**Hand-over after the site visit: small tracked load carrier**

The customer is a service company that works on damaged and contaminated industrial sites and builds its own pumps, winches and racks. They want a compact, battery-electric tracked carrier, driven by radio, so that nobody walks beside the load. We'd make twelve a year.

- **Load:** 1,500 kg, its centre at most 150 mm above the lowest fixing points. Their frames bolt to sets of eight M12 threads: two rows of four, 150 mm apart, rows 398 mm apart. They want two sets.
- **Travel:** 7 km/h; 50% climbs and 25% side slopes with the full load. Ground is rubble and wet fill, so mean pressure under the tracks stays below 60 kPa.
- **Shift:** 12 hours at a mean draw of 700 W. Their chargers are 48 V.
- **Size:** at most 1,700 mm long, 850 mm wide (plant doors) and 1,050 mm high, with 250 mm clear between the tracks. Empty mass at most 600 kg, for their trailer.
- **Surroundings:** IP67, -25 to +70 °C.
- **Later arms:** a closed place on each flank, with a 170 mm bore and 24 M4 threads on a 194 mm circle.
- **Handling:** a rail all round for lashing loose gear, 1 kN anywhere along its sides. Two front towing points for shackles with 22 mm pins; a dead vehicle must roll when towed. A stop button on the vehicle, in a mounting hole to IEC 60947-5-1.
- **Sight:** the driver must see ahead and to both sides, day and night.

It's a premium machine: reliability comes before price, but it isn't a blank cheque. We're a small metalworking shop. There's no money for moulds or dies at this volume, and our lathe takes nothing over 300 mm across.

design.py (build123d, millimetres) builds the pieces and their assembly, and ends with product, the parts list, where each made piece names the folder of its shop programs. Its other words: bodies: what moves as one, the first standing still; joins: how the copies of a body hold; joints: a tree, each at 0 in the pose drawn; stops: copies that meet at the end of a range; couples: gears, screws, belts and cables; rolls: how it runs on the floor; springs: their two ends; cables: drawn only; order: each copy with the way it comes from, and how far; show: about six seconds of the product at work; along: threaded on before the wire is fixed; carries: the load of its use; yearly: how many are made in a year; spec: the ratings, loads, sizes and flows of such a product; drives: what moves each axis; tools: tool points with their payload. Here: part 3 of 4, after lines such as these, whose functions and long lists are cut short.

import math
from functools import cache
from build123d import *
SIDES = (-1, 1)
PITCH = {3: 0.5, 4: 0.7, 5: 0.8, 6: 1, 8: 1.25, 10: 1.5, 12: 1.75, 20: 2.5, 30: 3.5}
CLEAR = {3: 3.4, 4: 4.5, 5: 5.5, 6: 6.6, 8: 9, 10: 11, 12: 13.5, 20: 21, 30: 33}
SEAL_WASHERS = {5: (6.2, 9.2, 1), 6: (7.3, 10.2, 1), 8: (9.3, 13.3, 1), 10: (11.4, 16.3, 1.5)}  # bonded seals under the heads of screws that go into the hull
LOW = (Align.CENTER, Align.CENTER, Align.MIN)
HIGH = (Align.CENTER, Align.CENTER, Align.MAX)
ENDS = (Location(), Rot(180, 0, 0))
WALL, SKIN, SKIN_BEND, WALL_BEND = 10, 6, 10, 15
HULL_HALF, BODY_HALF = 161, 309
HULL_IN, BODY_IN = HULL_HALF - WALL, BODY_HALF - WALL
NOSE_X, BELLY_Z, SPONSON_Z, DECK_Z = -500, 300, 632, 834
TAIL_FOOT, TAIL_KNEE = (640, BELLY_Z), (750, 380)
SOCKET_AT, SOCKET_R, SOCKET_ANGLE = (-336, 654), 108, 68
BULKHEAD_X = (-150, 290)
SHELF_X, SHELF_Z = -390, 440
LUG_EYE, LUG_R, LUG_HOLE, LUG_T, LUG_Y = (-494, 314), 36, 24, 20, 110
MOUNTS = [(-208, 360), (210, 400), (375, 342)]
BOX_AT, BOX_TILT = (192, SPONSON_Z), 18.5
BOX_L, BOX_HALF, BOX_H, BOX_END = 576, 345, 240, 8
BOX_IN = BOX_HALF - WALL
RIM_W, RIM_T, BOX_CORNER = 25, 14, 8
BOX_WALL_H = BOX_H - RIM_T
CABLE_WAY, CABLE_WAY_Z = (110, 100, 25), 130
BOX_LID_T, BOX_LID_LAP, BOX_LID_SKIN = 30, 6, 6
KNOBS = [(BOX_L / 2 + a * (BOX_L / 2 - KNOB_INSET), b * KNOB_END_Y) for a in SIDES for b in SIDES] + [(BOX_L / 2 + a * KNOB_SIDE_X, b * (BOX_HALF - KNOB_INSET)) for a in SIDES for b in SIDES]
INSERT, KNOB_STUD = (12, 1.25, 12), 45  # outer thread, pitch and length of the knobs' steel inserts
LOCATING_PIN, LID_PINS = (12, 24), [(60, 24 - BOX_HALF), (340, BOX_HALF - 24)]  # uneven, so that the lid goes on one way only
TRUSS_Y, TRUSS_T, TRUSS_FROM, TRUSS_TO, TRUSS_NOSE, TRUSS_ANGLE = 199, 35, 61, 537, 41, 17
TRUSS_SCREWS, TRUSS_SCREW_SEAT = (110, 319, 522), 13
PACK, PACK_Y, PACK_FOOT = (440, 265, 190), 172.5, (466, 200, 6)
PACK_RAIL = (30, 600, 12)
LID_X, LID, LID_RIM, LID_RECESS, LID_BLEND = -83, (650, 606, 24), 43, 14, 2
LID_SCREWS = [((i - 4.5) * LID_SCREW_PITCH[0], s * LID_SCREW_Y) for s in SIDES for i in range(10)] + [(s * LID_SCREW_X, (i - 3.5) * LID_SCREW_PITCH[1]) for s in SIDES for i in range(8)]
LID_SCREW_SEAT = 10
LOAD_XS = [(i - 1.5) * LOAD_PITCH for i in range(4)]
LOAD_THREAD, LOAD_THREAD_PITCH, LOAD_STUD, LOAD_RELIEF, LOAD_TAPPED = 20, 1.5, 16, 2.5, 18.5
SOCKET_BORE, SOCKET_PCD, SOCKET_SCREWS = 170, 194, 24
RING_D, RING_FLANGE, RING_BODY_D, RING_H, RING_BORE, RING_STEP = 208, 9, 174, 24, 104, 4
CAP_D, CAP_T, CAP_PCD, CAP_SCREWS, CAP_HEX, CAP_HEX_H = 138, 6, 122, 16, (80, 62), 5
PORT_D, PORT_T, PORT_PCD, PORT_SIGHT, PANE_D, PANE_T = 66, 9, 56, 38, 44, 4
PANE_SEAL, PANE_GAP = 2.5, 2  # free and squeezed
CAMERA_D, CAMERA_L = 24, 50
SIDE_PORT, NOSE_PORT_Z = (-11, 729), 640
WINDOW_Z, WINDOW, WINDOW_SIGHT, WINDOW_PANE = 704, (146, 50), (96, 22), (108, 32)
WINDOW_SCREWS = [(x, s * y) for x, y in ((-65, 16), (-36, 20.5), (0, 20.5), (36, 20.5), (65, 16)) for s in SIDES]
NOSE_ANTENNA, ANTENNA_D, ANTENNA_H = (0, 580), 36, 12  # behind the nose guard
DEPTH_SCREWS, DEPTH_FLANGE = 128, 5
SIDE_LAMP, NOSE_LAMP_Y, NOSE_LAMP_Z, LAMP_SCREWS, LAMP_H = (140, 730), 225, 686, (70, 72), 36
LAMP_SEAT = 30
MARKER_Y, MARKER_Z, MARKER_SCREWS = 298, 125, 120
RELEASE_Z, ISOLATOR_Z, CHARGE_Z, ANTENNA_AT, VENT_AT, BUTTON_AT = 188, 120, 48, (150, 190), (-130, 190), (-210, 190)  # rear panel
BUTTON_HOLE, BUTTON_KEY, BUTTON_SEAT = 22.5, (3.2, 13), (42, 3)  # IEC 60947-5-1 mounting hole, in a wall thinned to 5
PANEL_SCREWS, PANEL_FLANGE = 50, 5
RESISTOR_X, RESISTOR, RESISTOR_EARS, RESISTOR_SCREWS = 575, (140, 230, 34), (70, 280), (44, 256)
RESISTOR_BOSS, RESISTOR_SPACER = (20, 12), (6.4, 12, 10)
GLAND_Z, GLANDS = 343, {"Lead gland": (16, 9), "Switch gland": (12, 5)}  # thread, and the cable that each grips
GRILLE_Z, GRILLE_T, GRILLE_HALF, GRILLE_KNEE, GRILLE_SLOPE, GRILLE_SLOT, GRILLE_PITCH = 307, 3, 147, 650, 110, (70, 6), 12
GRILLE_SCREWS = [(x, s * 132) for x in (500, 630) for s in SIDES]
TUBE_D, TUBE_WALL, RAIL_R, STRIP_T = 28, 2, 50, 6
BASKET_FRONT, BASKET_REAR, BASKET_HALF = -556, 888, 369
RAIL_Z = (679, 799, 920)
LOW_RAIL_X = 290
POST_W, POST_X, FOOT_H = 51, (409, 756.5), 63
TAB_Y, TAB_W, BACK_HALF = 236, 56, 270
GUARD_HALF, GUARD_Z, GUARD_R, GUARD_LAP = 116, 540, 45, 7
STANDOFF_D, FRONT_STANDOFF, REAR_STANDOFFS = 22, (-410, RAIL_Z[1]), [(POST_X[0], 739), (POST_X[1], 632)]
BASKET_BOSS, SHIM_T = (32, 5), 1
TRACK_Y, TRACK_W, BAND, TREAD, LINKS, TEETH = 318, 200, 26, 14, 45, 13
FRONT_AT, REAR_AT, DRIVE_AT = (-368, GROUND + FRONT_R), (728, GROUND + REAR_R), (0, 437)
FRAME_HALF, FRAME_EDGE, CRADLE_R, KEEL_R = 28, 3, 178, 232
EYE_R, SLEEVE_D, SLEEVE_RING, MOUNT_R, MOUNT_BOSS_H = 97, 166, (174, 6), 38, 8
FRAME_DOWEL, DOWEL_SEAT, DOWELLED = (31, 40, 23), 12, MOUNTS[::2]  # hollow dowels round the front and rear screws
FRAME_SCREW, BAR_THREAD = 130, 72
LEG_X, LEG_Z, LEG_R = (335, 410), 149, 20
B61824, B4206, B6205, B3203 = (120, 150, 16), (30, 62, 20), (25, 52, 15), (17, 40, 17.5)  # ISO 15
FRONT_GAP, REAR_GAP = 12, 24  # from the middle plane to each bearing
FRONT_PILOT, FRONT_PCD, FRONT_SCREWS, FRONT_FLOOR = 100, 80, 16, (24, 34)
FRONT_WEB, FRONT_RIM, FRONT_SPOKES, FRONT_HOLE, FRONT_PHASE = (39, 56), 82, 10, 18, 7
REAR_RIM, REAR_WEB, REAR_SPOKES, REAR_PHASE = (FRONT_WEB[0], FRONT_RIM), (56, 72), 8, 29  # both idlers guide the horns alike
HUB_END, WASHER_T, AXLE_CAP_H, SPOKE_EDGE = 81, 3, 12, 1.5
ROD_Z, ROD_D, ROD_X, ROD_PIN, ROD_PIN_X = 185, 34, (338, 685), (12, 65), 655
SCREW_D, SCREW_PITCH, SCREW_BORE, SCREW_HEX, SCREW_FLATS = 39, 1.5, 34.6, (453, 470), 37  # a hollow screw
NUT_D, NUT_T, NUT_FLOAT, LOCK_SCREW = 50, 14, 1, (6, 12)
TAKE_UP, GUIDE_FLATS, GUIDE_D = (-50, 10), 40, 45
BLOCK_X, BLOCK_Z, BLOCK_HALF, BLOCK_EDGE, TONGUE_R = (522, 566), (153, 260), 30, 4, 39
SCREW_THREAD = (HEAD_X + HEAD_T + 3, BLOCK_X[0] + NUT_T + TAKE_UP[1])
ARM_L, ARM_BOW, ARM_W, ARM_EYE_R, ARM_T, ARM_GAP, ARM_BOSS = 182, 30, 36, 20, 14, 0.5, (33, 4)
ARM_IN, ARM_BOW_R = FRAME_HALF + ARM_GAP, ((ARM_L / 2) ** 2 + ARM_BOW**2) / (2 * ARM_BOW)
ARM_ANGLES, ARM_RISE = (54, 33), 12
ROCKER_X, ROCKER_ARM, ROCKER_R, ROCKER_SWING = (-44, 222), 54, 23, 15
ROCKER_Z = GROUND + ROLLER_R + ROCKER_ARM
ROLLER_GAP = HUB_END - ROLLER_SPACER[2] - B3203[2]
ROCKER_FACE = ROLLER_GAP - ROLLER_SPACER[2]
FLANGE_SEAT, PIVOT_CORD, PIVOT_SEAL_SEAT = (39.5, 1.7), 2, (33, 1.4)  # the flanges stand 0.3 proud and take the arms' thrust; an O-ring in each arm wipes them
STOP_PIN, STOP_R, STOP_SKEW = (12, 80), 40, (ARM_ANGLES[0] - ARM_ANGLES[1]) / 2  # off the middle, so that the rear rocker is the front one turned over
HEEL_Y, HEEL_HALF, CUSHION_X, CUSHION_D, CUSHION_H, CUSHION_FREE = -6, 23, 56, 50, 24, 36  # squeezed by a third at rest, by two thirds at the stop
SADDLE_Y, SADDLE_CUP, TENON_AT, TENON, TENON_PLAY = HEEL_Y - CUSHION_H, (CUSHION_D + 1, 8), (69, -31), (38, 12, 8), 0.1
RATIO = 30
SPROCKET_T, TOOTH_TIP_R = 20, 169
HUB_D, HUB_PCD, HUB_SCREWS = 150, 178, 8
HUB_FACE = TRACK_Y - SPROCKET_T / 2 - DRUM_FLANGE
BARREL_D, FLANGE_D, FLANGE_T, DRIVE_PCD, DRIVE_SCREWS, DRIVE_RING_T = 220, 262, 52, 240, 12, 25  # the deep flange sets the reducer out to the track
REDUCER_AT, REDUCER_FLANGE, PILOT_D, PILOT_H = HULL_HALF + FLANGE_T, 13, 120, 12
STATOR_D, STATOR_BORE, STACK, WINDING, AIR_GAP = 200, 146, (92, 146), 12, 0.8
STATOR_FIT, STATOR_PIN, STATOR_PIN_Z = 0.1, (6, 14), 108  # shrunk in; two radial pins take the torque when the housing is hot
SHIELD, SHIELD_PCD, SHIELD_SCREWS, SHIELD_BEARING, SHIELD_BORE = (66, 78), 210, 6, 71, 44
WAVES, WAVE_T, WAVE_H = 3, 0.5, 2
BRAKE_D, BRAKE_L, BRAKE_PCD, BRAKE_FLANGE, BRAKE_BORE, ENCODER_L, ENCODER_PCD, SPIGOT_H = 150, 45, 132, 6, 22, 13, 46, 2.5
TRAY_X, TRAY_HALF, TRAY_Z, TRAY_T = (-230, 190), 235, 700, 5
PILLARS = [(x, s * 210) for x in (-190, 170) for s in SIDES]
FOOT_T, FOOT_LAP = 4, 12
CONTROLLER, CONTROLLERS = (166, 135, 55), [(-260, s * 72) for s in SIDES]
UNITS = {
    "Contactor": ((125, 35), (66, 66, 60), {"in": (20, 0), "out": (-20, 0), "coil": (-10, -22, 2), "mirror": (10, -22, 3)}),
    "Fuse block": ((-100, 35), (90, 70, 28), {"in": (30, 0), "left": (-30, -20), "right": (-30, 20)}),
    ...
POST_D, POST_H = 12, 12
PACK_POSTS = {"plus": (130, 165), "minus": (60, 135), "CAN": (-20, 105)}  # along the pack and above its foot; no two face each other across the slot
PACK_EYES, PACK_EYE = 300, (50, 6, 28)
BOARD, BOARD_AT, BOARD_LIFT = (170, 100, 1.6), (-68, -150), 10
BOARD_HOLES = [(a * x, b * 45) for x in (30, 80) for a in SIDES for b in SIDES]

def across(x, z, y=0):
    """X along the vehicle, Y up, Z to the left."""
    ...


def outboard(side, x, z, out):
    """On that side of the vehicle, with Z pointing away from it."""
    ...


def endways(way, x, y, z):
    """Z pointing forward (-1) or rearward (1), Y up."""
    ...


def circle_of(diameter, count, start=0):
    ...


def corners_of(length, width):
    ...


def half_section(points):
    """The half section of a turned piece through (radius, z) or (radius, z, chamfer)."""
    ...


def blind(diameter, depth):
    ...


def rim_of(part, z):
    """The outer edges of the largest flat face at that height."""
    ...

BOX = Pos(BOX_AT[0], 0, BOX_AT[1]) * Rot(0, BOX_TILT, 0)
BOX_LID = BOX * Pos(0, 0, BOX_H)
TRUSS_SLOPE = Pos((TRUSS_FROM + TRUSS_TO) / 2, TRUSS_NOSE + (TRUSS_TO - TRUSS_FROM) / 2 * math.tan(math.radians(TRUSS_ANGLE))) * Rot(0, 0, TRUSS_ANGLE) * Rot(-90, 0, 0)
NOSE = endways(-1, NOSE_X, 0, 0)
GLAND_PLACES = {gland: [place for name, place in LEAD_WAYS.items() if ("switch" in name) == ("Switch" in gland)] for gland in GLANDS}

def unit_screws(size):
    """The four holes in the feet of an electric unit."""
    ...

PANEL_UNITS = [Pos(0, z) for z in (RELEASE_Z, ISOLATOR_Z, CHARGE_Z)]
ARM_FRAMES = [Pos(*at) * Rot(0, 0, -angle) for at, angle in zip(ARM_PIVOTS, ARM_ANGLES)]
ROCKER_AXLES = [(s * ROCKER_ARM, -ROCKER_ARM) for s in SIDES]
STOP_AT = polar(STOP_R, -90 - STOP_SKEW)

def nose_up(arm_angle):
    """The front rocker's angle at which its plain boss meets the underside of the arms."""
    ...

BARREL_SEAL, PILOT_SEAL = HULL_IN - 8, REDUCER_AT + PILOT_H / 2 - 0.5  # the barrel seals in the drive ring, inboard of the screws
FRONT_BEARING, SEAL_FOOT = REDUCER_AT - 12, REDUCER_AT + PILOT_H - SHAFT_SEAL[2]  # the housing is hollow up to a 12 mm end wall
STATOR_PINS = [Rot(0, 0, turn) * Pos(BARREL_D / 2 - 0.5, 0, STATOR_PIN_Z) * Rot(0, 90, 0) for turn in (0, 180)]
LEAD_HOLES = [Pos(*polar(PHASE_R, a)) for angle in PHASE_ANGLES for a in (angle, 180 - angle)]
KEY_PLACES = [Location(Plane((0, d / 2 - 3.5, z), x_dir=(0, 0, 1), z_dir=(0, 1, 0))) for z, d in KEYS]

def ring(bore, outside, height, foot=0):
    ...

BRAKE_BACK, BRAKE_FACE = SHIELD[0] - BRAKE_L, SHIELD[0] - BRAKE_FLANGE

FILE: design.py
def make_battery_pack():
    with BuildPart() as pack:
        Box(*PACK, align=LOW)
        fillet(pack.edges().filter_by(Axis.Z), 10)
        Box(PACK_FOOT[0] + 24, PACK_FOOT[1] + 30, PACK_FOOT[2], align=LOW)
        with Locations(*corners_of(*PACK_FOOT[:2])):
            Hole(CLEAR[8] / 2)
        with Locations(*circle_of(PACK_FOOT[0], 2)):
            Hole((LOCATING_PIN[0] + 0.5) / 2)
        with Locations(*[across(*at, -PACK[1] / 2) for at in PACK_POSTS.values()]):  # sleeved sockets for push-on plugs
            Cylinder(POST_D / 2, POST_H, align=LOW)
        with BuildSketch(Plane.XZ):  # lifting eyes
            with Locations(*[(s * PACK_EYES / 2, PACK[2]) for s in SIDES]):
                RectangleRounded(PACK_EYE[0], 2 * PACK_EYE[2], 12)
                with Locations((0, PACK_EYE[2] / 2 - 1)):
                    Circle(16 / 2, mode=Mode.SUBTRACT)
        extrude(amount=PACK_EYE[1] / 2, both=True)
    return pack.part


PANEL_DEEP = 45


def panel_unit(face):
    """A flanged unit that goes through the rear wall from outside."""
    with BuildPart() as unit:
        with BuildSketch():
            RectangleRounded(64, 64, 6)
        extrude(amount=PANEL_FLANGE)
        Cylinder(45 / 2, PANEL_DEEP, align=HIGH)
        add(face)
        with Locations(*corners_of(PANEL_SCREWS, PANEL_SCREWS)):
            Hole(CLEAR[5] / 2)
    return unit.part


def make_isolator():
    with BuildPart() as handle:
        Cylinder(22, 16, align=LOW)
        Box(14, 52, 32, align=LOW)
    return panel_unit(handle.part)


def make_capped_socket():
    with BuildPart() as cap:
        Cylinder(25, 24, align=LOW)
        chamfer(rim_of(cap, 24), 3)
    return panel_unit(cap.part)


BUTTON_BACK, CONTACTS_L = BOX_END - BUTTON_SEAT[1], 30


def make_stop_button():
    with BuildPart() as button:
        revolve(half_section([(0, -BUTTON_BACK - 12), (11, -BUTTON_BACK - 12), (11, 0), (15, 0), (15, 10), (10, 10), (10, 18), (20, 18), (20, 30, 5), (0, 30)]), Axis.Z)
    return button.part


def make_stop_contacts():
    with BuildPart() as contacts:
        with Locations((0, 0, -BUTTON_BACK)):
            Cylinder(20, CONTACTS_L, align=HIGH)
            blind(22, 12)
    return contacts.part


def make_braking_resistor():
    """Hangs by its ears, with its fins down."""
    with BuildPart() as resistor:
        Box(*RESISTOR, align=HIGH)
        with Locations((0, 0, -RESISTOR[2])), GridLocations(12, 0, 11, 1):
            Box(7, RESISTOR[1], 16, align=LOW, mode=Mode.SUBTRACT)
        with BuildSketch():
            RectangleRounded(*RESISTOR_EARS, 6)
        extrude(amount=-PANEL_FLANGE)
        with Locations(*corners_of(*RESISTOR_SCREWS)):
            Hole(CLEAR[6] / 2)
    return resistor.part


def make_antenna():
    with BuildPart() as antenna:
        revolve(half_section([(0, -14), (6, -14), (6, 0), (ANTENNA_D / 2, 0), (ANTENNA_D / 2, ANTENNA_H, 4), (0, ANTENNA_H)]), Axis.Z)
    return antenna.part


def make_vent():
    with BuildPart() as vent:
        revolve(half_section([(2, -8), (6, -8), (6, 0), (9, 0), (9, 7, 1), (0, 7), (0, 4), (2, 4)]), Axis.Z)
    return vent.part


def make_board_spacer():
    return ring(3.2, 6, BOARD_LIFT)


# ---------------------------------------------------------------- where each copy lies: the left side first, front before rear

TRACKS = [across(0, 0, s * TRACK_Y) for s in SIDES]
DRIVES = [outboard(s, *DRIVE_AT, 0) for s in SIDES]
FRONTS = [t * Pos(*FRONT_AT) * Rot(0, 0, FRONT_PHASE) for t in TRACKS]
REARS = [t * Pos(*REAR_AT) * Rot(0, 0, REAR_PHASE) for t in TRACKS]
RODS = [endways(1, 0, s * TRACK_Y, ROD_Z) for s in SIDES]
ARMS = [t * arm for t in TRACKS for arm in ARM_FRAMES]
ROCKERS = [t * Pos(x, ROCKER_Z) for t in TRACKS for x in ROCKER_X]
TURNED_ROCKERS = [r * Rot(0, 180 * (i % 2), 0) for i, r in enumerate(ROCKERS)]
AXLES = [r * Pos(*at) for r in ROCKERS for at in ROCKER_AXLES]
SOCKETS = [outboard(s, *SOCKET_AT, BODY_HALF) for s in SIDES]
PORTS = [*[outboard(s, *SIDE_PORT, BODY_HALF) for s in SIDES], NOSE * Pos(0, NOSE_PORT_Z)]
LAMPS = [*[endways(-1, NOSE_X, s * NOSE_LAMP_Y, NOSE_LAMP_Z) for s in SIDES], *[outboard(s, *SIDE_LAMP, BODY_HALF) for s in SIDES]]
MARKERS = [BOX * endways(1, BOX_L, s * MARKER_Y, MARKER_Z) for s in SIDES]
TRUSSES = [BOX_LID * across(0, BOX_LID_T, s * TRUSS_Y) for s in SIDES]
PACKS = [BOX * Pos(BOX_L / 2, s * PACK_Y, SKIN + PACK_RAIL[2]) * Rot(0, 0, 90 - 90 * s) for s in SIDES]
BACK, WINDOW_AT = BOX * endways(1, BOX_L, 0, 0), NOSE * Pos(0, WINDOW_Z)
DECK, TRAY, GROMMET = Pos(LID_X, 0, DECK_Z), Pos(0, 0, TRAY_Z + TRAY_T), BOX * endways(1, BOX_END / 2, 0, CABLE_WAY_Z)
UPPER_Z, LOWER_Z = (RAIL_Z[1] + RAIL_Z[2]) / 2, (RAIL_Z[0] + RAIL_Z[1]) / 2
LASHINGS = [endways(-1, BASKET_FRONT, s * TAB_Y, UPPER_Z) for s in SIDES] + [outboard(s, POST_X[1], LOWER_Z, BASKET_HALF) for s in SIDES]
BRACES = [(s, x, z) for s in SIDES for x, z in MOUNTS]
PIVOTS = [arm * Pos(x, 0) for arm in ARMS for x in (0, ARM_L)]
BUTTON = BACK * Pos(*BUTTON_AT)
RESISTOR_BOSSES = [Pos(RESISTOR_X, 0, TAIL_KNEE[1] - RESISTOR_BOSS[1]) * p for p in corners_of(*RESISTOR_SCREWS)]


def up(z):
    return Pos(0, 0, z)


def each(frames, *inner):
    """Every inner place in every frame."""
    for places in inner:
        frames = [frame * place for frame in frames for place in (places if isinstance(places, (list, tuple)) else [places])]
    return frames


def sealed(name, size, seats):
    """Screws with a bonded seal under each head."""
    return {f"{name} seal": seats, name: each(seats, up(SEAL_WASHERS[size][2]))}


AT = {
    "Lower side left": [across(0, 0, -HULL_IN)],
    "Lower side right": [across(0, 0, HULL_IN)],
    "Upper side left": [across(0, 0, -BODY_IN)],
    "Upper side right": [across(0, 0, BODY_IN)],
    "Nose and deck": [Location()],
    "Belly": [Location()],
    "Sponson floor": [Pos(0, s * (HULL_HALF + BODY_IN) / 2) for s in SIDES],
    "Front bulkhead": [endways(1, BULKHEAD_X[0], 0, 0)],
    "Rear bulkhead": [endways(1, BULKHEAD_X[1], 0, 0)],
    "Controller shelf": [up(SHELF_Z)],
    "Cross bar": [across(*at) for at in MOUNTS],
    "Bar collar": [outboard(*at, HULL_HALF) for at in BRACES],
    "Drive ring": each(DRIVES, up(HULL_IN - DRIVE_RING_T)),
    "Tow lug": [across(0, 0, s * LUG_Y) for s in SIDES],
    "Tray pillar": [Pos(*at, SPONSON_Z + SKIN) for at in PILLARS],
    "Resistor boss": RESISTOR_BOSSES,
    "Grille pillar": [Pos(*at, GRILLE_Z + GRILLE_T) for at in GRILLE_SCREWS],
    "Box floor": [BOX],
    "Box front": [BOX * endways(1, 0, 0, 0)],
    "Box rear": [BACK * up(-BOX_END)],
    "Box side left": [BOX * across(0, 0, -BOX_IN)],
    "Box side right": [BOX * across(0, 0, BOX_IN)],
    "Basket boss": [outboard(s, *at, BOX_HALF) for s in SIDES for at in REAR_STANDOFFS],
    "Box rim": [BOX * up(BOX_WALL_H)],
    "Knob insert": [BOX_LID * Pos(*at, -INSERT[2] - 0.5) for at in KNOBS],
    "Locating pin": [BOX_LID * Pos(*at, -LOCATING_PIN[1] / 2) for at in LID_PINS] + each(PACKS, circle_of(PACK_FOOT[0], 2), up(-PACK_RAIL[2])),
    "Pack rail": [BOX * Pos((BOX_L + s * PACK_FOOT[0]) / 2, 0, SKIN) for s in SIDES],
    "Deck gasket": [DECK],
    "Deck lid": [DECK],
    **sealed("Deck screw", 6, [DECK * Pos(*at, LID_SCREW_SEAT) for at in LID_SCREWS]),
    "Battery gasket": [BOX_LID * Pos(BOX_L / 2, 0)],
    "Battery lid": [BOX_LID],
    **sealed("Star knob", 8, [BOX_LID * Pos(*at, BOX_LID_T) for at in KNOBS]),
    "Load truss": TRUSSES,
    **sealed("Truss screw", 10, [BOX_LID * Pos(x, s * TRUSS_Y, TRUSS_SCREW_SEAT) * ENDS[1] for s in SIDES for x in TRUSS_SCREWS]),
    "Load boss": [DECK * Pos(x, s * TRUSS_Y, LID[2]) for s in SIDES for x in LOAD_XS] + each(TRUSSES, TRUSS_SLOPE, [Pos(x, 0) for x in LOAD_XS]),
    "Flank ring": SOCKETS,
    "Flank ring seal": each(SOCKETS, up(-4.5)),
    "Flank ring screw": each(SOCKETS, circle_of(SOCKET_PCD, SOCKET_SCREWS), up(RING_FLANGE)),
    "Flank cap": each(SOCKETS, up(RING_H)),
    "Flank cap seal": each(SOCKETS, up(RING_H - 4.5)),
    "Flank cap screw": each(SOCKETS, circle_of(CAP_PCD, CAP_SCREWS), up(RING_H + CAP_T)),
    "Port bezel": PORTS,
    "Port seal": PORTS,
    "Port window": each(PORTS, up(PANE_GAP)),
    "Port screw": each(PORTS, circle_of(PORT_PCD, 6), up(PORT_T)),
    "Camera": PORTS,
    "Window frame": [WINDOW_AT],
    "Window seal": [WINDOW_AT],
    "Nose window": [WINDOW_AT * up(PANE_GAP)],
    "Window screw": each([WINDOW_AT], [Pos(*at) for at in WINDOW_SCREWS], up(PORT_T)),
    "Depth camera": [WINDOW_AT * up(-WALL)],
    "Depth camera screw": each([WINDOW_AT], circle_of(DEPTH_SCREWS, 2), up(-WALL - DEPTH_FLANGE), ENDS[1]),
    "Lamp body": LAMPS,
    "Lamp lens": LAMPS,
    "Lamp screw": each(LAMPS, corners_of(*LAMP_SCREWS), up(LAMP_SEAT)),
    "Marker base": MARKERS,
    "Marker lens": MARKERS,
    "Stop button": [BUTTON],
    "Stop contacts": [BUTTON],
    "Release socket": [BACK * Pos(0, RELEASE_Z)],
    "Isolator": [BACK * Pos(0, ISOLATOR_Z)],
    "Charge socket": [BACK * Pos(0, CHARGE_Z)],
    **GLAND_PLACES,
    "Resistor spacer": each(RESISTOR_BOSSES, ENDS[1]),
    "Braking resistor": [Pos(RESISTOR_X, 0, TAIL_KNEE[1] - RESISTOR_BOSS[1] - RESISTOR_SPACER[2])],
    "Resistor screw": each(RESISTOR_BOSSES, ENDS[1], up(RESISTOR_SPACER[2] + PANEL_FLANGE)),
    "Tail grille": [Location()],
    "Grille screw": [Pos(*at, GRILLE_Z) * ENDS[1] for at in GRILLE_SCREWS],
    **sealed("Panel screw", 5, each(each([BACK], PANEL_UNITS, corners_of(PANEL_SCREWS, PANEL_SCREWS)) + each(MARKERS, circle_of(MARKER_SCREWS, 2, 90)), up(PANEL_FLANGE))),
    "Antenna": [NOSE * Pos(*NOSE_ANTENNA), BACK * Pos(*ANTENNA_AT)],
    "Vent": [BACK * Pos(*VENT_AT)],
    "Rail half": [Pos(x, 0, z) * Rot(0, 0, turn) for z in RAIL_Z[1:] for x, turn in ((BASKET_FRONT, 0), (BASKET_REAR, 180))],
    "Low rail": [Pos(BASKET_REAR, 0, RAIL_Z[0]) * Rot(0, 0, 180)],
    "Tube plug": [endways(-1, LOW_RAIL_X, s * BASKET_HALF, RAIL_Z[0]) for s in SIDES],
    "Nose guard": [Pos(BASKET_FRONT, 0, GUARD_Z) * Rot(0, -90, 0)],
    "Side strip": [across(0, UPPER_Z, s * BASKET_HALF) for s in SIDES],
    "Front tab": [endways(-1, BASKET_FRONT, s * TAB_Y, UPPER_Z) for s in SIDES],
    "Back plate": [endways(1, BASKET_REAR, 0, UPPER_Z)],
    "Post": [across(POST_X[0], LOWER_Z, s * BASKET_HALF) for s in SIDES] + [endways(1, BASKET_REAR, s * (BACK_HALF - POST_W / 2), LOWER_Z) for s in SIDES],
    "Lashing post": [across(POST_X[1], LOWER_Z, s * BASKET_HALF) for s in SIDES],
    "Foot tab": [across(POST_X[1], RAIL_Z[0] - TUBE_D / 2, s * BASKET_HALF) for s in SIDES],
    "Lashing washer": each(LASHINGS, up(STRIP_T / 2)),
    "Lashing bolt, thread lock": each(LASHINGS, up(STRIP_T / 2 + WASHER_T)),
    "Lashing nut": each(LASHINGS, ENDS[1], up(STRIP_T / 2)),
    "Long standoff": [outboard(s, *FRONT_STANDOFF, BODY_HALF + SHIM_T) for s in SIDES],
    "Short standoff": [outboard(s, *at, BOX_HALF + BASKET_BOSS[1] + SHIM_T) for s in SIDES for at in REAR_STANDOFFS],
    "Basket shim": [outboard(s, *at, out) for s in SIDES for at, out in zip([FRONT_STANDOFF, *REAR_STANDOFFS], (BODY_HALF, *[BOX_HALF + BASKET_BOSS[1]] * 2))],
    **sealed("Basket screw", 10, [outboard(s, *at, out) * ENDS[1] for s in SIDES for at, out in zip([FRONT_STANDOFF, *REAR_STANDOFFS], (BODY_IN, BOX_IN, BOX_IN))]),
    "Motor housing": DRIVES,
    "Housing seal": each(DRIVES, up(BARREL_SEAL)),
    "Pilot seal": each(DRIVES, up(PILOT_SEAL)),
    "Shaft seal": each(DRIVES, up(SEAL_FOOT)),
    "Stator": DRIVES,
    "Stator pin": each(DRIVES, STATOR_PINS, up(-STATOR_PIN[1])),
    "Rotor": DRIVES,
    "Rotor shaft": DRIVES,
    "Key": each(DRIVES, KEY_PLACES),
    "Motor bearing inner": each(DRIVES, [up(SHIELD_BEARING), up(FRONT_BEARING)]),
    "Motor bearing outer": each(DRIVES, [up(SHIELD_BEARING), up(FRONT_BEARING)]),
    "Wave spring": each(DRIVES, up(SHIELD_BEARING - WAVE_H)),
    "End shield": DRIVES,
    "Lead bush": each(DRIVES, LEAD_HOLES, up(SHIELD[0])),
    "Shield screw, thread lock": each(DRIVES, circle_of(SHIELD_PCD, SHIELD_SCREWS, 30), up(SHIELD[0]), ENDS[1]),
    "Brake body": DRIVES,
    "Brake disc": DRIVES,
    "Brake screw, thread lock": each(DRIVES, circle_of(BRAKE_PCD, 3, 30), up(BRAKE_BACK), ENDS[1]),
    "Encoder body": DRIVES,
    "Encoder hub": DRIVES,
    "Encoder screw": each(DRIVES, circle_of(ENCODER_PCD, 2), up(BRAKE_BACK - 4), ENDS[1]),
    "Reducer spindle": DRIVES,
    "Reducer hub": DRIVES,
    "Reducer sun": DRIVES,
    "Drive screw, thread lock": each(DRIVES, circle_of(DRIVE_PCD, DRIVE_SCREWS, 15), up(REDUCER_AT + REDUCER_FLANGE)),
    "Sprocket": each(TRACKS, Pos(*DRIVE_AT)),
    "Drum": each(DRIVES, up(TRACK_Y), ENDS, up(SPROCKET_T / 2)),
    "Sprocket screw, thread lock": each(DRIVES, circle_of(HUB_PCD, HUB_SCREWS), up(2 * TRACK_Y - HUB_FACE)),
    "Track": TRACKS,
    "Track frame left": TRACKS[:1],
    "Track frame right": TRACKS[1:],
    "Frame dowel": [outboard(s, *at, TRACK_Y - FRAME_HALF - FRAME_DOWEL[2] / 2) for s in SIDES for at in DOWELLED],
    "Eye sleeve": [outboard(s, *FRONT_AT, TRACK_Y) for s in SIDES],
    "Frame boss": [outboard(*at, TRACK_Y + FRAME_HALF) for at in BRACES],
    "Frame screw": [outboard(*at, TRACK_Y + FRAME_HALF + MOUNT_BOSS_H) for at in BRACES],
    "Front hub": FRONTS,
    "Front bearing inner": each(FRONTS, ENDS, up(FRONT_GAP)),
    "Front bearing outer": each(FRONTS, ENDS, up(FRONT_GAP)),
    "Front idler wheel": each(FRONTS, ENDS),
    "Front wheel screw, thread lock": each(FRONTS, ENDS, circle_of(FRONT_PCD, FRONT_SCREWS), up(FRONT_FLOOR[1])),
    "Idler block": TRACKS,
    "Tension rod": RODS,
    "Rod pin": [Pos(ROD_PIN_X, s * TRACK_Y, BLOCK_Z[0] + 1) * ENDS[1] * up(-ROD_PIN[1]) for s in SIDES],
    "Tension screw": RODS,
    "Tension nut": each(RODS, up(BLOCK_X[0])),
    "Lock screw": each(RODS, Pos(0, -SCREW_D / 2 - LOCK_SCREW[1], BLOCK_X[0] + NUT_T / 2) * Rot(90, 0, 0)),
    "Guide bush": RODS,
    "Rear axle": REARS,
    "Rear bearing inner": each(REARS, ENDS, up(REAR_GAP)),
    "Rear bearing outer": each(REARS, ENDS, up(REAR_GAP)),
    "Rear idler wheel": each(REARS, ENDS),
    "Idler washer": each(REARS, ENDS, up(HUB_END)),
    "Bogie arm left": each(ARMS, up(ARM_IN)),
    "Bogie arm right": each(ARMS, up(-ARM_IN)),
    "Saddle": ARMS,
    "Cushion": each(ARMS, Pos(CUSHION_X, SADDLE_Y) * Rot(-90, 0, 0)),
    "Pivot pin": PIVOTS,
    "Pivot seal": each(PIVOTS, ENDS, up(ARM_IN + PIVOT_SEAL_SEAT[1] - 0.8)),
    "Pivot screw": each(PIVOTS, ENDS, up(ARM_IN + ARM_T + ARM_BOSS[1])),
    "Frame bush": each(ARMS, ENDS),
    "Rocker bush": each(ROCKERS, ENDS),
    "Rocker": TURNED_ROCKERS,
    "Stop pin": each(TURNED_ROCKERS, Pos(*STOP_AT, -STOP_PIN[1] / 2)),
    "Roller axle": AXLES,
    "Roller bearing inner": each(AXLES, ENDS, up(ROLLER_GAP)),
    "Roller bearing outer": each(AXLES, ENDS, up(ROLLER_GAP)),
    "Roller": each(AXLES, ENDS),
    "Roller circlip": each(AXLES, ENDS, up(ROLLER_GAP + B3203[2])),
    "Roller spacer": each(AXLES, ENDS, [up(ROCKER_FACE), up(ROLLER_GAP + B3203[2])]),
    "Roller washer": each(AXLES, ENDS, up(HUB_END)),
    "Axle cap": each(AXLES + REARS, ENDS, up(HUB_END + WASHER_T)),
    "Axle screw, thread lock": each(AXLES + REARS, ENDS, up(HUB_END + WASHER_T + AXLE_CAP_H)),
    "Battery pack": PACKS,
    "Pack screw, thread lock": each(PACKS, corners_of(*PACK_FOOT[:2]), up(PACK_FOOT[2])),
    "Cable grommet": [GROMMET],
    "Motor controller": [Pos(*at, SHELF_Z) for at in CONTROLLERS],
    "Controller screw": each([Pos(*at, SHELF_Z + FOOT_T) for at in CONTROLLERS], unit_screws(CONTROLLER)),
    "Tray": [up(TRAY_Z)],
    "Tray screw": [TRAY * Pos(*at) for at in PILLARS],
    **{name: [TRAY * Pos(*at)] for name, (at, _, _) in UNITS.items()},
    "Unit screw": [TRAY * Pos(*at, FOOT_T) * p for at, size, _ in UNITS.values() for p in unit_screws(size)],
    "Control board": [TRAY * Pos(*BOARD_AT, BOARD_LIFT)],
    "Board spacer": each([TRAY * Pos(*BOARD_AT)], [Pos(*p) for p in BOARD_HOLES]),
    "Board screw": each([TRAY * Pos(*BOARD_AT, BOARD_LIFT + BOARD[2])], [Pos(*p) for p in BOARD_HOLES]),
}


def every(*names):
    return [f"{name}-{i + 1}" for name in names for i in range(len(AT[name]))]


def share(k, parts, *names):
    """The k-th of so many equal shares of each name's copies."""
    return [copy for name in names for copy in every(name)[k * len(AT[name]) // parts : (k + 1) * len(AT[name]) // parts]]


def one(name, k=0):
    return f"{name}-{k + 1}"


def spot(frame, *point):
    return [round(v, 2) for v in (frame * Pos(*point)).position]


def way(frame, *direction):
    return [round(v, 5) for v in (frame * Pos(*direction)).position - frame.position]


# ---------------------------------------------------------------- pieces, materials and finishes

BLUE, BLACK, STEEL = "#17408b paint", "#141414 paint", "stainless steel"
BLUE_ANODISED, BLACK_ANODISED = "#17408b anodised", "#141414 anodised"
PLATE, ALLOY, MILD, TOUGH = "aluminium 5052-H32", "aluminium 6061-T6", "structural steel S355", "alloy steel 42CrMo4"
MADE = [
    (PLATE, BLUE, ["Lower side left", "Lower side right", "Upper side left", "Upper side right", "Nose and deck", "Belly", "Sponson floor", "Front bulkhead", "Rear bulkhead", "Controller shelf", "Tow lug",
                   "Box floor", "Box front", "Box rear", "Box side left", "Box side right", "Box rim", "Tail grille"]),
    (ALLOY, BLUE, ["Cross bar", "Bar collar", "Drive ring", "Tray pillar", "Pack rail", "Basket boss", "Frame boss", "Resistor boss", "Grille pillar"]),
    (ALLOY, BLUE_ANODISED, ["Load truss", "Flank cap", "Track frame left", "Track frame right", "Eye sleeve", "Idler block", "Rocker", "Axle cap", "Motor housing"]),
    (ALLOY, BLACK_ANODISED, ["Deck lid", "Battery lid", "Flank ring", "Port bezel", "Window frame", "Drum", "Front idler wheel", "Rear idler wheel", "Roller"]),
    (ALLOY, "aluminium", ["End shield"]),
    (PLATE, "aluminium", ["Tray"]),
    ("mild steel S235", BLACK, ["Rail half", "Low rail", "Nose guard", "Side strip", "Front tab", "Back plate", "Post", "Lashing post", "Foot tab", "Long standoff", "Short standoff"]),
    (MILD, BLACK, ["Bogie arm left", "Bogie arm right", "Saddle"]),
    (TOUGH, "zinc steel", ["Tension rod", "Tension screw", "Tension nut", "Rear axle", "Roller axle"]),
    (MILD, "zinc steel", ["Front hub", "Frame dowel"]),
    (TOUGH, "chrome", ["Pivot pin"]),
    (TOUGH, "blackened steel", ["Rotor shaft", "Guide bush"]),
    ("wear steel 450 HB", "#4a3f3c paint", ["Sprocket"]),
    ("stainless steel 303", STEEL, ["Load boss"]),
    ("foam", "black rubber", ["Deck gasket", "Battery gasket"]),  # closed-cell EPDM with a self-adhesive back
    ("FR4", "green plastic", ["Control board"]),
]
SCREWS = {
    "Deck screw": (6, 20), "Truss screw": (10, 35), "Flank ring screw": (4, 14), "Flank cap screw": (5, 16), "Port screw": (4, 14), "Window screw": (4, 14), "Depth camera screw": (4, 10),
    "Lamp screw": (4, 35), "Panel screw": (5, 12), "Basket screw": (10, 30), "Shield screw, thread lock": (5, 20), "Brake screw, thread lock": (6, 55), "Encoder screw": (3, 10), "Drive screw, thread lock": (10, 90),
    "Sprocket screw, thread lock": (10, 80), "Front wheel screw, thread lock": (6, 25), "Pack screw, thread lock": (8, 16), "Controller screw": (5, 12), "Tray screw": (6, 16), "Unit screw": (4, 10), "Board screw": (3, 16),
    "Resistor screw": (6, 25), "Grille screw": (6, 16),
}
SCREW_FINISHES = {"Deck screw": "blackened steel", "Window screw": "blackened steel", "Drive screw, thread lock": "zinc steel", "Sprocket screw, thread lock": "zinc steel"}  # these are class 10.9 and the others A2-70; their coat is zinc flake, black on the deck and the window


def bought(name, finish=None, material=None, grams=None, threads=None):
    return {k: v for k, v in dict(bought=name, finish=finish, material=material, grams=grams, threads=threads).items() if v is not None}


def thread(male, size, start, end, pitch=None, at=(Location(),)):
    return [{"male": male, "d": size, "pitch": pitch or PITCH[size], "from": spot(p, 0, 0, start), "to": spot(p, 0, 0, end)} for p in at]


# The gaskets, glands and clamp rings that come with the bought units are left undrawn
REDUCER = "planetary hub reducer 30:1, 1,300 N m, with taper roller bearings and face seal"
# Rated torque and top speed don't come together: 39 N m up to 1,220 rpm (2.3 km/h), then 5 kW up to 3,650 rpm (7 km/h)
MOTOR = "frameless brushless motor 200 x 54, 48 V 5 kW, 39 N m, buried magnets for field weakening to 3,650 rpm, with winding thermistor"
BRAKE = "spring-applied brake 32 N m, 48 V, with steel friction flange and two inputs behind diodes"  # 960 N m at the sprocket; full payload on a 50% slope asks 675
STOP = "emergency stop button 22 mm, two contacts, IP67, with clamp ring and sealed contact housing"
ENCODER = "hollow-shaft encoder 1,024 lines, 5 V, with commutation tracks U, V, W for the motor's poles, and clamp ring"  # its tracks are set to the rotor on the bench
LAMP, MARKER = "LED work lamp 24 V 30 W 2,500 lm, IP68, with gasket", "amber LED marker 24 V 3 W, IP68, with gasket"
UNIT_NAMES = {
    "Contactor": ("sealed contactor 48 V 350 A, coil 24 V, with mirror contact", 450), "Fuse block": ("fuse block with two MEGA fuses 58 V 175 A", 250), "Shunt bar": ("minus bar with shunt 500 A", 350),
    "Service fuses": ("fuse box 58 V with a MIDI fuse 100 A and blade fuses 10 A, 3 A and 3 A", 220),
    "Charge relay": ("sealed contactor 58 V 100 A, coil 12 V, with a break contact", 200),
    "Precharge unit": ("precharge controller 10 ohm 50 W, with time-out, that senses the link voltage and then drives the contactor", 120), "Converter": ("DC-DC converter 48 V to 24 V 300 W, current limited", 600), "Video unit": ("four-camera video encoder 24 V 12 W", 300),
    "Safety converter": ("DC-DC converter 48 V to 24 V 60 W, current limited", 160),
    "Safety relay": ("two-channel safety relay 24 V with delayed outputs, feedback loop and monitored reset", 220), "Radio receiver": ("industrial radio receiver 24 V with two antenna ports, CAN, video link, and stop and start contacts", 350),
}
PIECES = {
    **{name: {"folder": name.lower().replace(" ", "_"), "material": material, "finish": finish} for material, finish, names in MADE for name in names},
    **{name: bought(f"ISO4762 M{size}x{length}", SCREW_FINISHES.get(name, STEEL)) for name, (size, length) in SCREWS.items()},
    **{f"{name} seal": bought("bonded seal washer {:g} x {:g} x {:g}, stainless with EPDM lip".format(*SEAL_WASHERS[size]), STEEL, "stainless steel 304")
       for name, size in (("Deck screw", 6), ("Star knob", 8), ("Truss screw", 10), ("Basket screw", 10), ("Panel screw", 5))},
    "Lashing bolt, thread lock": bought("ISO4017 M12x20", "#6e6664 paint"),
    "Lashing nut": bought("ISO4032 M12", STEEL),
    "Lashing washer": bought("large washer 13 x 40 x 3", "#6e6664 paint", "steel"),
    "Axle screw, thread lock": bought("ISO7380 M8x30", STEEL),
    "Pivot screw": bought("low-head cap screw DIN 7984 M20 x 35, 8.8, thread lock", "#6e6664 paint", "steel", threads=thread(True, 20, 0, -35)),
    "Frame screw": bought(f"low-head cap screw DIN 6912 M30 x {FRAME_SCREW}, 8.8, thread lock", "#6e6664 paint", "steel", threads=thread(True, 30, 72 - FRAME_SCREW, -FRAME_SCREW)),
    "Rod pin": bought("spring pin ISO 8752 12 x 65", "zinc steel", "spring steel"),
    "Lock screw": bought("set screw M6 x 12 with nylon tip, stainless", STEEL, "stainless steel 304", threads=thread(True, LOCK_SCREW[0], 0, -LOCK_SCREW[1])),
    "Roller spacer": bought("spacer sleeve 17 x 24 x 12, stainless", STEEL, "stainless steel 303"),
    "Roller circlip": {**bought("circlip DIN 472 40 x 1.75, stainless", STEEL, "stainless spring steel 301"), "flexible": True},
    "Resistor spacer": bought("spacer sleeve 6.4 x 12 x 10, stainless", STEEL, "stainless steel 303"),
    **{name: bought(f"brass cable gland M{size} x 1.5, IP68, with silicone seals", "chrome", "brass C360", threads=thread(True, size, 0, -8, 1.5)) for name, (size, _) in GLANDS.items()},
    "Roller washer": bought("large washer 8.4 x 42 x 3", "#8a7f7c paint", "steel"),
    "Idler washer": bought("large washer 8.4 x 56 x 3", "#8a7f7c paint", "steel"),
    "Locating pin": bought("dowel pin ISO 2338 12 m6 x 24", STEEL, "stainless steel 304"),
    "Stator pin": bought("dowel pin ISO 2338 6 m6 x 14", STEEL, "stainless steel 304"),
    "Basket shim": bought("shim washer DIN 988 11 x 22 x 1, chosen to suit", STEEL, "stainless steel 304"),

    "Knob insert": bought("key-locking thread insert M8 x 12, M12 x 1.25 outside", STEEL, "stainless steel 303", threads=thread(True, INSERT[0], INSERT[2], 0, INSERT[1]) + thread(False, 8, INSERT[2], 0)),
    "Stop pin": bought("hardened dowel pin ISO 8734 12 x 80", STEEL, "stainless steel 420"),
    "Key": bought("parallel key DIN 6885 A 6 x 6 x 22", "steel", "steel"),
    **{f"{use} bearing {part}": bought(name, "steel", "steel", grams) for part, k in (("inner", 0.35), ("outer", 0.65))
       for use, name, grams in (("Front", "sealed ball bearing 61824-2RS C4 120 x 150 x 16", round(620 * k)), ("Rear", "sealed double-row ball bearing 4206-2RS C3 30 x 62 x 20", round(290 * k)),
                                ("Roller", "sealed double-row ball bearing 3203-2RS C3 17 x 40 x 17.5", round(96 * k)))},  # the wide clearances are for the aluminium seats at -25 C
    **{f"Motor bearing {part}": bought("BEARING 6205") for part in ("inner", "outer")},  # sealed on both sides
    "Wave spring": {**bought(f"wave spring washer 45 x 51.5 x {WAVE_T}, 3.5 high when free, 250 N at {WAVE_H}", "steel", "spring steel"), "flexible": True},
    "Shaft seal": bought("radial shaft seal DIN 3760 A 22 x 47 x 7", "black rubber", "rubber FKM"),
    **{name: bought("self-lubricating flanged bush 28 x 32 x 20, flange 39 x 2, bronze lined with PTFE", "bronze", "phosphor bronze") for name in ("Frame bush", "Rocker bush")},
    "Cushion": bought(f"conical buffer {CUSHION_D} across, of cellular polyurethane, {CUSHION_FREE} high when free, 3.3 kN at {CUSHION_H}, 13 kN at 12, M8 stud", "black rubber", "TPU", 50, thread(True, 8, 0, -10)),
    "Pivot seal": bought("ORING 28x2", "black rubber", "rubber NBR"),
    "Housing seal": bought("ORING 216x2.5", "black rubber", "rubber NBR"),
    "Pilot seal": bought("ORING 116x2.5", "black rubber", "rubber NBR"),
    "Lead bush": bought("ribbed cable bush 12.6 x 15 x 12", "white plastic", "PA6"),
    "Cable grommet": bought("split cable entry grommet 110 x 100 for 8 mm walls", "black rubber", "rubber EPDM"),
    "Flank ring seal": bought("ORING 166x2.5", "black rubber", "rubber EPDM"),
    "Flank cap seal": bought("ORING 100x2.5", "black rubber", "rubber EPDM"),
    "Port seal": bought("flat seal 44 x 36 x 2.5", "black rubber", "rubber EPDM"),
    "Window seal": bought("flat seal 108 x 32 x 2.5", "black rubber", "rubber EPDM"),
    "Port window": bought("polycarbonate pane 44 x 4, tinted", "#26332f plastic", "PC"),
    "Nose window": bought("polycarbonate pane 108 x 32 x 4", "#9a9a9a plastic", "PC"),
    "Track": bought("steel-corded rubber track, 200 wide, 45 links", "#2b2b2d rubber", "rubber NR", 29000),
    "Reducer spindle": bought(REDUCER, "#4a4442 paint", "steel", 8500),
    "Reducer hub": bought(REDUCER, "#3a3030 paint", "steel", 10000, thread(False, 10, HUB_FACE, HUB_FACE - 16, at=circle_of(HUB_PCD, HUB_SCREWS))),
    "Reducer sun": bought(REDUCER, "steel", "steel", 900),
    "Stator": bought(MOTOR, "copper", "steel", 6500),
    "Rotor": bought(MOTOR, "steel", "steel", 3400),
    "Brake body": bought(BRAKE, "dark grey paint", "steel", 3600, thread(False, 3, BRAKE_BACK, BRAKE_BACK + 9, at=circle_of(ENCODER_PCD, 2))),
    "Brake disc": bought(BRAKE, "steel", "steel", 400),
    "Encoder body": bought(ENCODER, "black plastic", "PA6-GF30", 40),
    "Encoder hub": bought(ENCODER, "steel", "steel", 12),
    "Lamp body": bought(LAMP, BLACK, "aluminium", 650),
    "Lamp lens": bought(LAMP, "#a8a850 plastic", "PC", 30),
    "Marker base": bought(MARKER, "#303030 plastic", "PA6-GF30", 70),
    "Marker lens": bought(MARKER, "#b8560e plastic", "PC", 30),
    "Camera": bought("barrel camera M24 x 1.5, 5 V 1 W", "black plastic", "aluminium", 70, thread(True, CAMERA_D, 0, -WALL, 1.5)),
    "Depth camera": bought("stereo depth camera 5 V 3 W", "dark grey paint", "aluminium", 110),
    "Star knob": bought(f"stainless star knob 40 with M8 x {KNOB_STUD} stud", STEEL, "stainless steel 304", 130, thread(True, 8, 0, -KNOB_STUD)),
    "Tube plug": bought("ribbed plug for 28 x 2 tube", "black plastic", "LDPE"),
    "Stop button": bought(STOP, "red plastic", "PA6", 40),
    "Stop contacts": bought(STOP, "black plastic", "PA6", 50),
    "Release socket": bought("socket 48 V, 4 poles, with cap, IP67, with flange gasket", "black plastic", "PA6-GF30", 120),
    "Braking resistor": bought("aluminium-housed braking resistor 2 x 0.7 ohm, 9 kW for 25 s, 600 W steady, IP67, with 16 mm2 silicone leads and a thermal switch for each half", "aluminium", "aluminium", 2200),
    "Isolator": bought("battery isolator switch 48 V 350 A, IP67, with flange gasket", "red plastic", "PA6-GF30", 350),
    "Charge socket": bought("charging socket 58 V 80 A with pilot contacts and cap, IP67, with flange gasket", "black plastic", "PA6-GF30", 250),
    "Antenna": bought("patch antenna 2.4 GHz, M12 x 1.5, IP67, with gasket", "black plastic", "ASA", 40, thread(True, 12, 0, -14, 1.5)),
    "Vent": bought("membrane pressure vent M12 x 1.5", "black plastic", "PA6", 4, thread(True, 12, 0, -8, 1.5)),
    "Battery pack": bought("LiFePO4 battery 48 V 105 Ah with BMS, thermistors, heater, 200 A fuse, lifting eyes and touch-proof keyed sockets", "dark grey paint", "steel", 43000),
    "Motor controller": bought("brushless motor controller 48 V 300 A with CAN, encoder input, braking chopper on studs, safe stop 1 input, and logic and brake output fed from its own DC link", "aluminium", "aluminium", 1900),
    **{name: bought(kind, "#34383c plastic", "PA6-GF30", grams) for name, (kind, grams) in UNIT_NAMES.items()},
    "Board spacer": bought("spacer 3.2 x 6 x 10", "white plastic", "PA6"),
}
PIECES["Tension screw"]["threads"] = thread(True, SCREW_D, *SCREW_THREAD, SCREW_PITCH)
PIECES["Tension nut"]["threads"] = thread(False, SCREW_D, 0, NUT_T, SCREW_PITCH)
PIECES["Box rim"]["threads"] = thread(False, INSERT[0], RIM_T, 0, INSERT[1], [Pos(*at) for at in KNOBS])
PIECES["Load boss"]["threads"] = thread(True, LOAD_THREAD, -LOAD_RELIEF, -LOAD_STUD, LOAD_THREAD_PITCH)
PIECES["Deck lid"]["threads"] = thread(False, LOAD_THREAD, LID[2], LID[2] - LOAD_TAPPED, LOAD_THREAD_PITCH, [Pos(x, s * TRUSS_Y) for x in LOAD_XS for s in SIDES])
PIECES["Load truss"]["threads"] = thread(False, LOAD_THREAD, 0, -LOAD_TAPPED, LOAD_THREAD_PITCH, [TRUSS_SLOPE * Pos(x, 0) for x in LOAD_XS])

# ---------------------------------------------------------------- bodies, joints and joins

BODIES, JOINTS, STOPS, COUPLES, DRIVEN, JOINS, SPRINGS = {"hull": []}, [], [], [], [], [], []
FRAMES = every("Track frame left", "Track frame right")


def hinge(name, on, frame, copies, **more):
    BODIES[name] = copies
    JOINTS.append({"name": name, "type": "hinge", "on": on, "moves": name, "at": spot(frame, 0, 0, 0), "axis": [0, -1, 0], **more})


def join(kind, first, others):
    JOINS.extend([first, other, kind] for other in others)


def join_pairs(kind, firsts, seconds):
    """Each of the fewer copies holds its share of the others."""
    JOINS.extend([firsts[i * len(firsts) // len(seconds)], second, kind] for i, second in enumerate(seconds))


for k, hand in enumerate(("left", "right")):
    sprocket, track, frame, tensioner = f"{hand} sprocket", one("Track", k), FRAMES[k], f"{hand} tensioner"
    hinge(sprocket, "hull", TRACKS[k] * Pos(*DRIVE_AT), share(k, 2, "Reducer hub", "Sprocket", "Drum", "Sprocket screw, thread lock"))
    hinge(f"{hand} rotor", "hull", DRIVES[k] * up(sum(STACK) / 2), share(k, 2, "Rotor shaft", "Rotor", "Key", "Motor bearing inner", "Brake disc", "Encoder hub", "Reducer sun"))
    COUPLES.append({"follows": f"{hand} rotor", "drive": sprocket, "ratio": -RATIO, "between": [one("Reducer sun", k), one("Reducer hub", k)], "unit": True})
    DRIVEN.append({"joint": sprocket, "by": [one("Stator", k), one("Rotor", k)], "rated": 1100, "peak": 1300, "speed": 730, "brake": True})
    hinge(f"{hand} front idler", "hull", FRONTS[k], share(k, 2, "Front hub", "Front bearing inner", "Front idler wheel", "Front wheel screw, thread lock"))
    screw, thrust = f"{hand} tension screw", [one("Tension screw", k), one("Guide bush", k)]
    BODIES[tensioner], BODIES[screw] = share(k, 2, "Idler block", "Tension rod", "Rod pin", "Tension nut", "Lock screw", "Rear bearing outer"), thrust[:1]
    run_in = -360 * TAKE_UP[0] / SCREW_PITCH
    JOINTS.append({"name": tensioner, "type": "slide", "on": "hull", "moves": tensioner, "at": spot(RODS[k], 0, 0, LEG_X[1] - 10), "axis": [1, 0, 0], "range": list(TAKE_UP), "after": {screw: run_in},
                   "holds_by": thrust, "comes_out": True})  # once the track is off, the rod pulls out rearward
    JOINTS.append({"name": screw, "type": "screw", "on": tensioner, "moves": screw, "at": spot(RODS[k], 0, 0, BLOCK_X[0]), "axis": [1, 0, 0], "pitch": SCREW_PITCH, "range": [0, run_in]})
    STOPS += [{"joint": tensioner, "at": TAKE_UP[0], "between": thrust}, {"joint": screw, "at": run_in, "between": [thrust[0], one("Idler block", k)]}]
    hinge(f"{hand} rear idler", tensioner, REARS[k], share(k, 2, "Rear axle", "Rear bearing inner", "Rear idler wheel", "Idler washer") + share(8 + k, 10, "Axle cap", "Axle screw, thread lock"))
    wheels = {f"{hand} front idler": one("Front idler wheel", 2 * k), f"{hand} rear idler": one("Rear idler wheel", 2 * k)}
    for j, end in enumerate(("front", "rear")):
        b, arm, rocker = 2 * k + j, f"{hand} {end} bogie arm", f"{hand} {end} rocker"
        swing = [-ROCKER_SWING if j else nose_up(ARM_ANGLES[0]), ROCKER_SWING]
        hinge(arm, "hull", ARMS[b], share(b, 4, "Bogie arm left", "Bogie arm right", "Saddle", "Cushion", "Pivot pin", "Pivot seal", "Pivot screw"), range=[0, ARM_RISE], holds_by="load")
        fixed = share(b, 4, "Rocker", "Rocker bush", "Stop pin", "Roller axle", "Roller spacer", "Roller bearing inner", "Roller washer") + share(b, 5, "Axle cap", "Axle screw, thread lock")
        hinge(rocker, arm, ROCKERS[b], fixed, range=swing, after={arm: ARM_RISE}, holds_by="load")
        STOPS += [{"joint": arm, "at": at, "between": [one("Saddle", b), frame]} for at in (0, ARM_RISE)]
        STOPS += [{"joint": rocker, "at": at, "between": [one(meets, b), one("Bogie arm left", b)]} for at, meets in zip(swing, ("Rocker", "Stop pin"))]
        SPRINGS.append({"copy": one("Cushion", b), "from": [arm, spot(ARMS[b], CUSHION_X, SADDLE_Y, 0)], "to": ["hull", spot(ARMS[b], CUSHION_X, HEEL_Y, 0)]})
        for r in range(4 * b, 4 * b + 4):
            roller = f"{hand} roller {r % 8 + 1}"
            hinge(roller, rocker, AT["Roller"][r] * up(ROLLER_GAP + B3203[2] / 2), share(r, 16, "Roller", "Roller bearing outer", "Roller circlip"))
            wheels[roller] = one("Roller", r)
    COUPLES += [{"follows": joint, "drive": sprocket, "between": [wheel, one("Sprocket", k)], "belt": track} for joint, wheel in wheels.items()]
    join("press", frame, share(k, 2, "Frame bush"))
    join("glue", frame, share(k, 2, "Eye sleeve", "Guide bush"))

    lower, upper, box_side = f"Lower side {hand}-1", f"Upper side {hand}-1", f"Box side {hand}-1"
    join("weld", lower, [*every("Belly", "Nose and deck", "Front bulkhead", "Rear bulkhead", "Controller shelf", "Cross bar", "Box floor", "Box front"), *share(k, 2, "Drive ring", "Bar collar", "Sponson floor")])
    join("weld", upper, [*every("Nose and deck", "Box front", "Box floor"), one("Sponson floor", k)])
    join("weld", one("Sponson floor", k), [*every("Nose and deck", "Box floor"), *every("Tray pillar")[k::2]])
    join("weld", box_side, [*every("Box floor", "Box front", "Box rear", "Box rim"), *share(k, 2, "Basket boss")])
    join("weld", one("Side strip", k), every("Rail half"))
    join("weld", "Rail half-1", share(k, 2, "Front tab", "Long standoff"))
    join("weld", "Rail half-3", [one("Front tab", k)])
    for rail in ("Rail half-2", "Low rail-1"):
        join("weld", rail, [one("Post", k), one("Post", 2 + k), one("Lashing post", k)])
    join("weld", one("Foot tab", k), ["Low rail-1", one("Short standoff", 2 * k + 1)])
    join("weld", one("Post", k), [one("Short standoff", 2 * k)])
join("weld", "Nose and deck-1", every("Belly", "Tow lug", "Box front"))
join("weld", "Box floor-1", every("Belly", "Box front", "Box rear", "Pack rail"))
join("weld", "Box rim-1", every("Box front", "Box rear"))
join("weld", "Belly-1", every("Front bulkhead", "Rear bulkhead", "Tow lug", "Resistor boss", "Grille pillar"))
join("weld", "Rail half-1", ["Rail half-2", "Nose guard-1"])
join("weld", "Rail half-4", ["Rail half-3", "Back plate-1"])
join("weld", "Rail half-2", ["Back plate-1"])
join("press", "Low rail-1", every("Tube plug"))
join("clamp", "Box rear-1", every("Stop button"))
join("press", "Box rim-1", every("Locating pin")[:2])
for k in range(2):
    join("press", one("Pack rail", k), [one("Locating pin", 2 + k), one("Locating pin", 5 - k)])
for lid in ("Deck", "Battery"):
    join("glue", f"{lid} lid-1", every(f"{lid} gasket"))
join_pairs("clamp", every("Rotor shaft"), every("Encoder hub"))
join_pairs("glue", every("Idler block"), every("Tension rod"))
for holder, held in (("Motor housing", "Stator"), ("Motor housing", "Stator pin"), ("Motor housing", "Shaft seal"), ("Front hub", "Front bearing inner"), ("Rear axle", "Rear bearing inner"),
                     ("Rotor shaft", "Rotor"), ("Rotor shaft", "Motor bearing inner"), ("End shield", "Lead bush"), ("Idler block", "Rod pin"), ("Tension rod", "Rod pin"),
                     ("Rocker", "Rocker bush"), ("Rocker", "Stop pin"), ("Roller", "Roller bearing outer"), ("Idler block", "Rear bearing outer")):
    join_pairs("press", every(holder), every(held))

# ---------------------------------------------------------------- order of assembly


def put(copies, direction=None, travel=100):
    copies = [copies] if isinstance(copies, str) else list(copies)
    return {"put": copies, **({"from": list(direction), "travel": travel} if direction else {})}


def fit(copies, travel=60, sign=1):
    """Each comes along its own Z; those that share a direction go in one step."""
    steps = {}
    for copy in copies:
        name, _, number = copy.rpartition("-")
        steps.setdefault(tuple(v + 0.0 for v in way(AT[name][int(number) - 1], 0, 0, sign)), []).append(copy)
    return [put(group, direction, travel) for direction, group in steps.items()]


def from_inside(copies, sign=1):
    """Each comes down through the deck's hatch or the battery box's mouth, and then along its own Z."""
    steps = []
    for copy in copies:
        name, _, number = copy.rpartition("-")
        place = AT[name][int(number) - 1]
        x, y, _ = spot(place, 0, 0, 80 * sign)
        sideways = [min(max(x, LID_X - 200), BOX_AT[0] + BOX_L - 150) - x, min(max(y, -200), 200) - y, 0]
        steps.append({"put": [copy], "path": [way(place, 0, 0, 80 * sign), *([sideways] if any(sideways) else []), [0, 0, 450]]})
    return steps


def group(name, steps, direction, travel):
    return [{"group": name, "steps": steps}, put(f"@{name}", direction, travel)]


def bearings(use, k, parts, travel=100):
    """Both bearings of one axle, as (left, right) steps."""
    return [fit(pair, travel) for pair in zip(*(share(k, parts, f"{use} bearing {part}") for part in ("inner", "outer")))]


UP, DOWN, FORE, AFT, LEFT, RIGHT = (0, 0, 1), (0, 0, -1), (-1, 0, 0), (1, 0, 0), (0, -1, 0), (0, 1, 0)
BOX_UP, BOX_AFT, OUT = way(BOX, 0, 0, 1), way(BOX, 1, 0, 0), (LEFT, RIGHT)


def hull_steps():
    steps = [put("Lower side left-1"), put("Drive ring-1", RIGHT), *group("belly", [put("Belly-1"), put(every("Resistor boss", "Grille pillar"), DOWN)], RIGHT, 320),
             put(every("Front bulkhead", "Rear bulkhead"), RIGHT, 320), put("Controller shelf-1", RIGHT, 320)]
    steps += group("right wall", [put("Lower side right-1"), put("Drive ring-2", LEFT)], RIGHT, 100)
    steps += [put(every("Cross bar"), LEFT, 520), *fit(every("Bar collar"), 120), put("Box floor-1", BOX_UP, 150), put("Box front-1", BOX_UP, 260)]
    for k in range(2):
        steps += [put(one("Sponson floor", k), OUT[k], 200), put(every("Tray pillar")[k::2], UP)]
    steps += [put("Nose and deck-1", FORE, 800), put(every("Tow lug"), DOWN), put("Upper side left-1", LEFT), put("Upper side right-1", RIGHT), put(every("Pack rail"), BOX_UP, 260)]
    return steps + [put("Box rear-1", BOX_AFT), put("Box side left-1", LEFT), put("Box side right-1", RIGHT), *fit(every("Basket boss")), put("Box rim-1", BOX_UP),
                    put(every("Knob insert", "Locating pin"), BOX_UP, 280)]


def drive_steps(k):
    out, inward, mine = OUT[k], OUT[1 - k], lambda *names: share(k, 2, *names)
    rear, front = zip(mine("Motor bearing inner"), mine("Motor bearing outer"))
    shaft = [put(mine("Rotor shaft")), put(mine("Key")[1], UP, 20), put(mine("Rotor"), inward, 160), put(rear, inward), put(front, out)]
    motor = [put(mine("Motor housing")), put(mine("Stator"), inward), *fit(mine("Stator pin"), 20), *group(f"rotor {k + 1}", shaft, inward, 210), put(mine("Shaft seal"), out),
             put(mine("Wave spring"), inward), put(mine("End shield"), inward), put(mine("Lead bush"), inward), *fit(mine("Shield screw, thread lock")),
             put(mine("Key")[::2], UP, 10), put(mine("Brake body", "Brake disc"), inward, 80), *fit(mine("Brake screw, thread lock"), 70), put(mine("Encoder body", "Encoder hub"), inward, 30), *fit(mine("Encoder screw"), 20),
             {"put": mine("Housing seal", "Pilot seal"), "in_place": "opened"}]
    return [*group(f"motor {k + 1}", motor, out, 200), put(mine("Reducer spindle", "Reducer hub", "Reducer sun"), out), *fit(mine("Drive screw, thread lock"), 100),
            put(mine("Drum")[1], out, 150), put(mine("Sprocket"), out), put(mine("Drum")[0], out), *fit(mine("Sprocket screw, thread lock"), 100)]


def gear_steps(k):
    mine = lambda *names: share(k, 2, *names)
    first, second = bearings("Front", k, 2)
    steps = [put(FRAMES[k]), *fit(mine("Frame bush", "Eye sleeve", "Guide bush"), 90), *first, put(mine("Front hub"), RIGHT), *second, *fit(mine("Front idler wheel")), *fit(mine("Front wheel screw, thread lock"))]
    for b in (2 * k, 2 * k + 1):
        of = lambda *names: share(b, 4, *names)
        rocker = [put(of("Rocker")), *fit(of("Rocker bush")), put(of("Pivot pin")[1], LEFT), *fit(of("Pivot seal")[2:]), put(of("Stop pin"), LEFT), put(of("Roller axle"), LEFT, 180)]
        saddle = [put(of("Saddle")), *fit(of("Cushion"))]
        steps += [put(of("Pivot pin")[0], LEFT), *fit(of("Pivot seal")[:2]), put(of("Bogie arm right"), RIGHT, 30), *group(f"saddle {b + 1}", saddle, LEFT, 100), *group(f"rocker {b + 1}", rocker, LEFT, 180), put(of("Bogie arm left"), LEFT, 70),
                  *fit(of("Pivot screw")), *fit(of("Roller spacer")[::2])]
        for r in range(4 * b, 4 * b + 4):
            roller = [put(one("Roller", r)), *fit(share(r, 16, "Roller bearing inner", "Roller bearing outer"), 40), *fit([one("Roller circlip", r)], 20)]
            steps += group(f"roller {r + 1}", roller, OUT[r % 2], 50)
        steps += [*fit(of("Roller spacer")[1::2]), *fit(of("Roller washer")), *fit(share(b, 5, "Axle cap")), *fit(share(b, 5, "Axle screw, thread lock"))]
    first, second = bearings("Rear", k, 2)
    idler = [put(mine("Idler block")), put(mine("Tension nut"), FORE, 20), put(mine("Tension screw"), FORE, 30), *fit(mine("Lock screw"), 20), put(mine("Tension rod"), FORE, 280), put(mine("Rod pin"), DOWN),
             *first, put(mine("Rear axle"), RIGHT, 180), *second, *fit(mine("Rear idler wheel"), 80), *fit(mine("Idler washer")),
             *fit(share(8 + k, 10, "Axle cap")), *fit(share(8 + k, 10, "Axle screw, thread lock"))]
    steps += group(f"rear idler {k + 1}", idler, AFT, 100)
    return [*fit(mine("Frame dowel")), *group(f"track unit {k + 1}", steps, OUT[k], 220), *fit(mine("Frame boss")), *fit(mine("Frame screw"), 150), {"put": mine("Track"), "in_place": "wound"}]  # the endless track is levered over the wheels with the tensioner drawn in


def fitting_steps():
    steps = []
    for k in range(2):
        for name, travel in (("Flank ring", 40), ("Flank cap", 40)):
            steps += [*group(f"{name} {k + 1}".lower(), [put(one(name, k)), {"put": [one(f"{name} seal", k)], "in_place": "opened"}], OUT[k], travel), *fit(share(k, 2, f"{name} screw"))]
    steps += [*from_inside(every("Camera", "Depth camera"), -1), *from_inside(every("Depth camera screw"))]
    for name in ("Port seal", "Port window", "Port bezel", "Port screw", "Window seal", "Nose window", "Window frame", "Window screw"):
        steps += fit(every(name), 30)
    for k in range(4):
        steps += fit(share(k, 4, "Lamp body", "Lamp lens"))
    for k in range(2):
        steps += fit(share(k, 2, "Marker base", "Marker lens"))
    steps += [*fit(every("Lamp screw", "Stop button", "Release socket", "Isolator", "Charge socket", "Antenna", "Vent")), *from_inside(every("Stop contacts"), -1), *fit(every("Panel screw seal")), *fit(every("Panel screw"))]
    return steps + [*fit(every(*GLANDS), 12), *fit(every("Resistor spacer")), put("Braking resistor-1", DOWN), *fit(every("Resistor screw")), put("Tail grille-1", DOWN), *fit(every("Grille screw"))]


def basket_steps():
    steps = [put("Rail half-1"), put("Rail half-2", AFT), put(every("Side strip", "Front tab", "Back plate"), UP), put("Rail half-3", UP), put("Rail half-4", UP), put(every("Post", "Lashing post", "Nose guard"), DOWN),
             put("Low rail-1", DOWN), put(every("Foot tab"), DOWN), *fit(every("Long standoff", "Short standoff"), 60, -1), *fit(every("Tube plug")),
             *fit(every("Lashing washer")), *fit(every("Lashing bolt, thread lock")), *fit(every("Lashing nut"))]
    return [*group("basket", steps, UP, 450), put(every("Basket shim"), FORE, 30), *from_inside(every("Basket screw seal", "Basket screw"))]
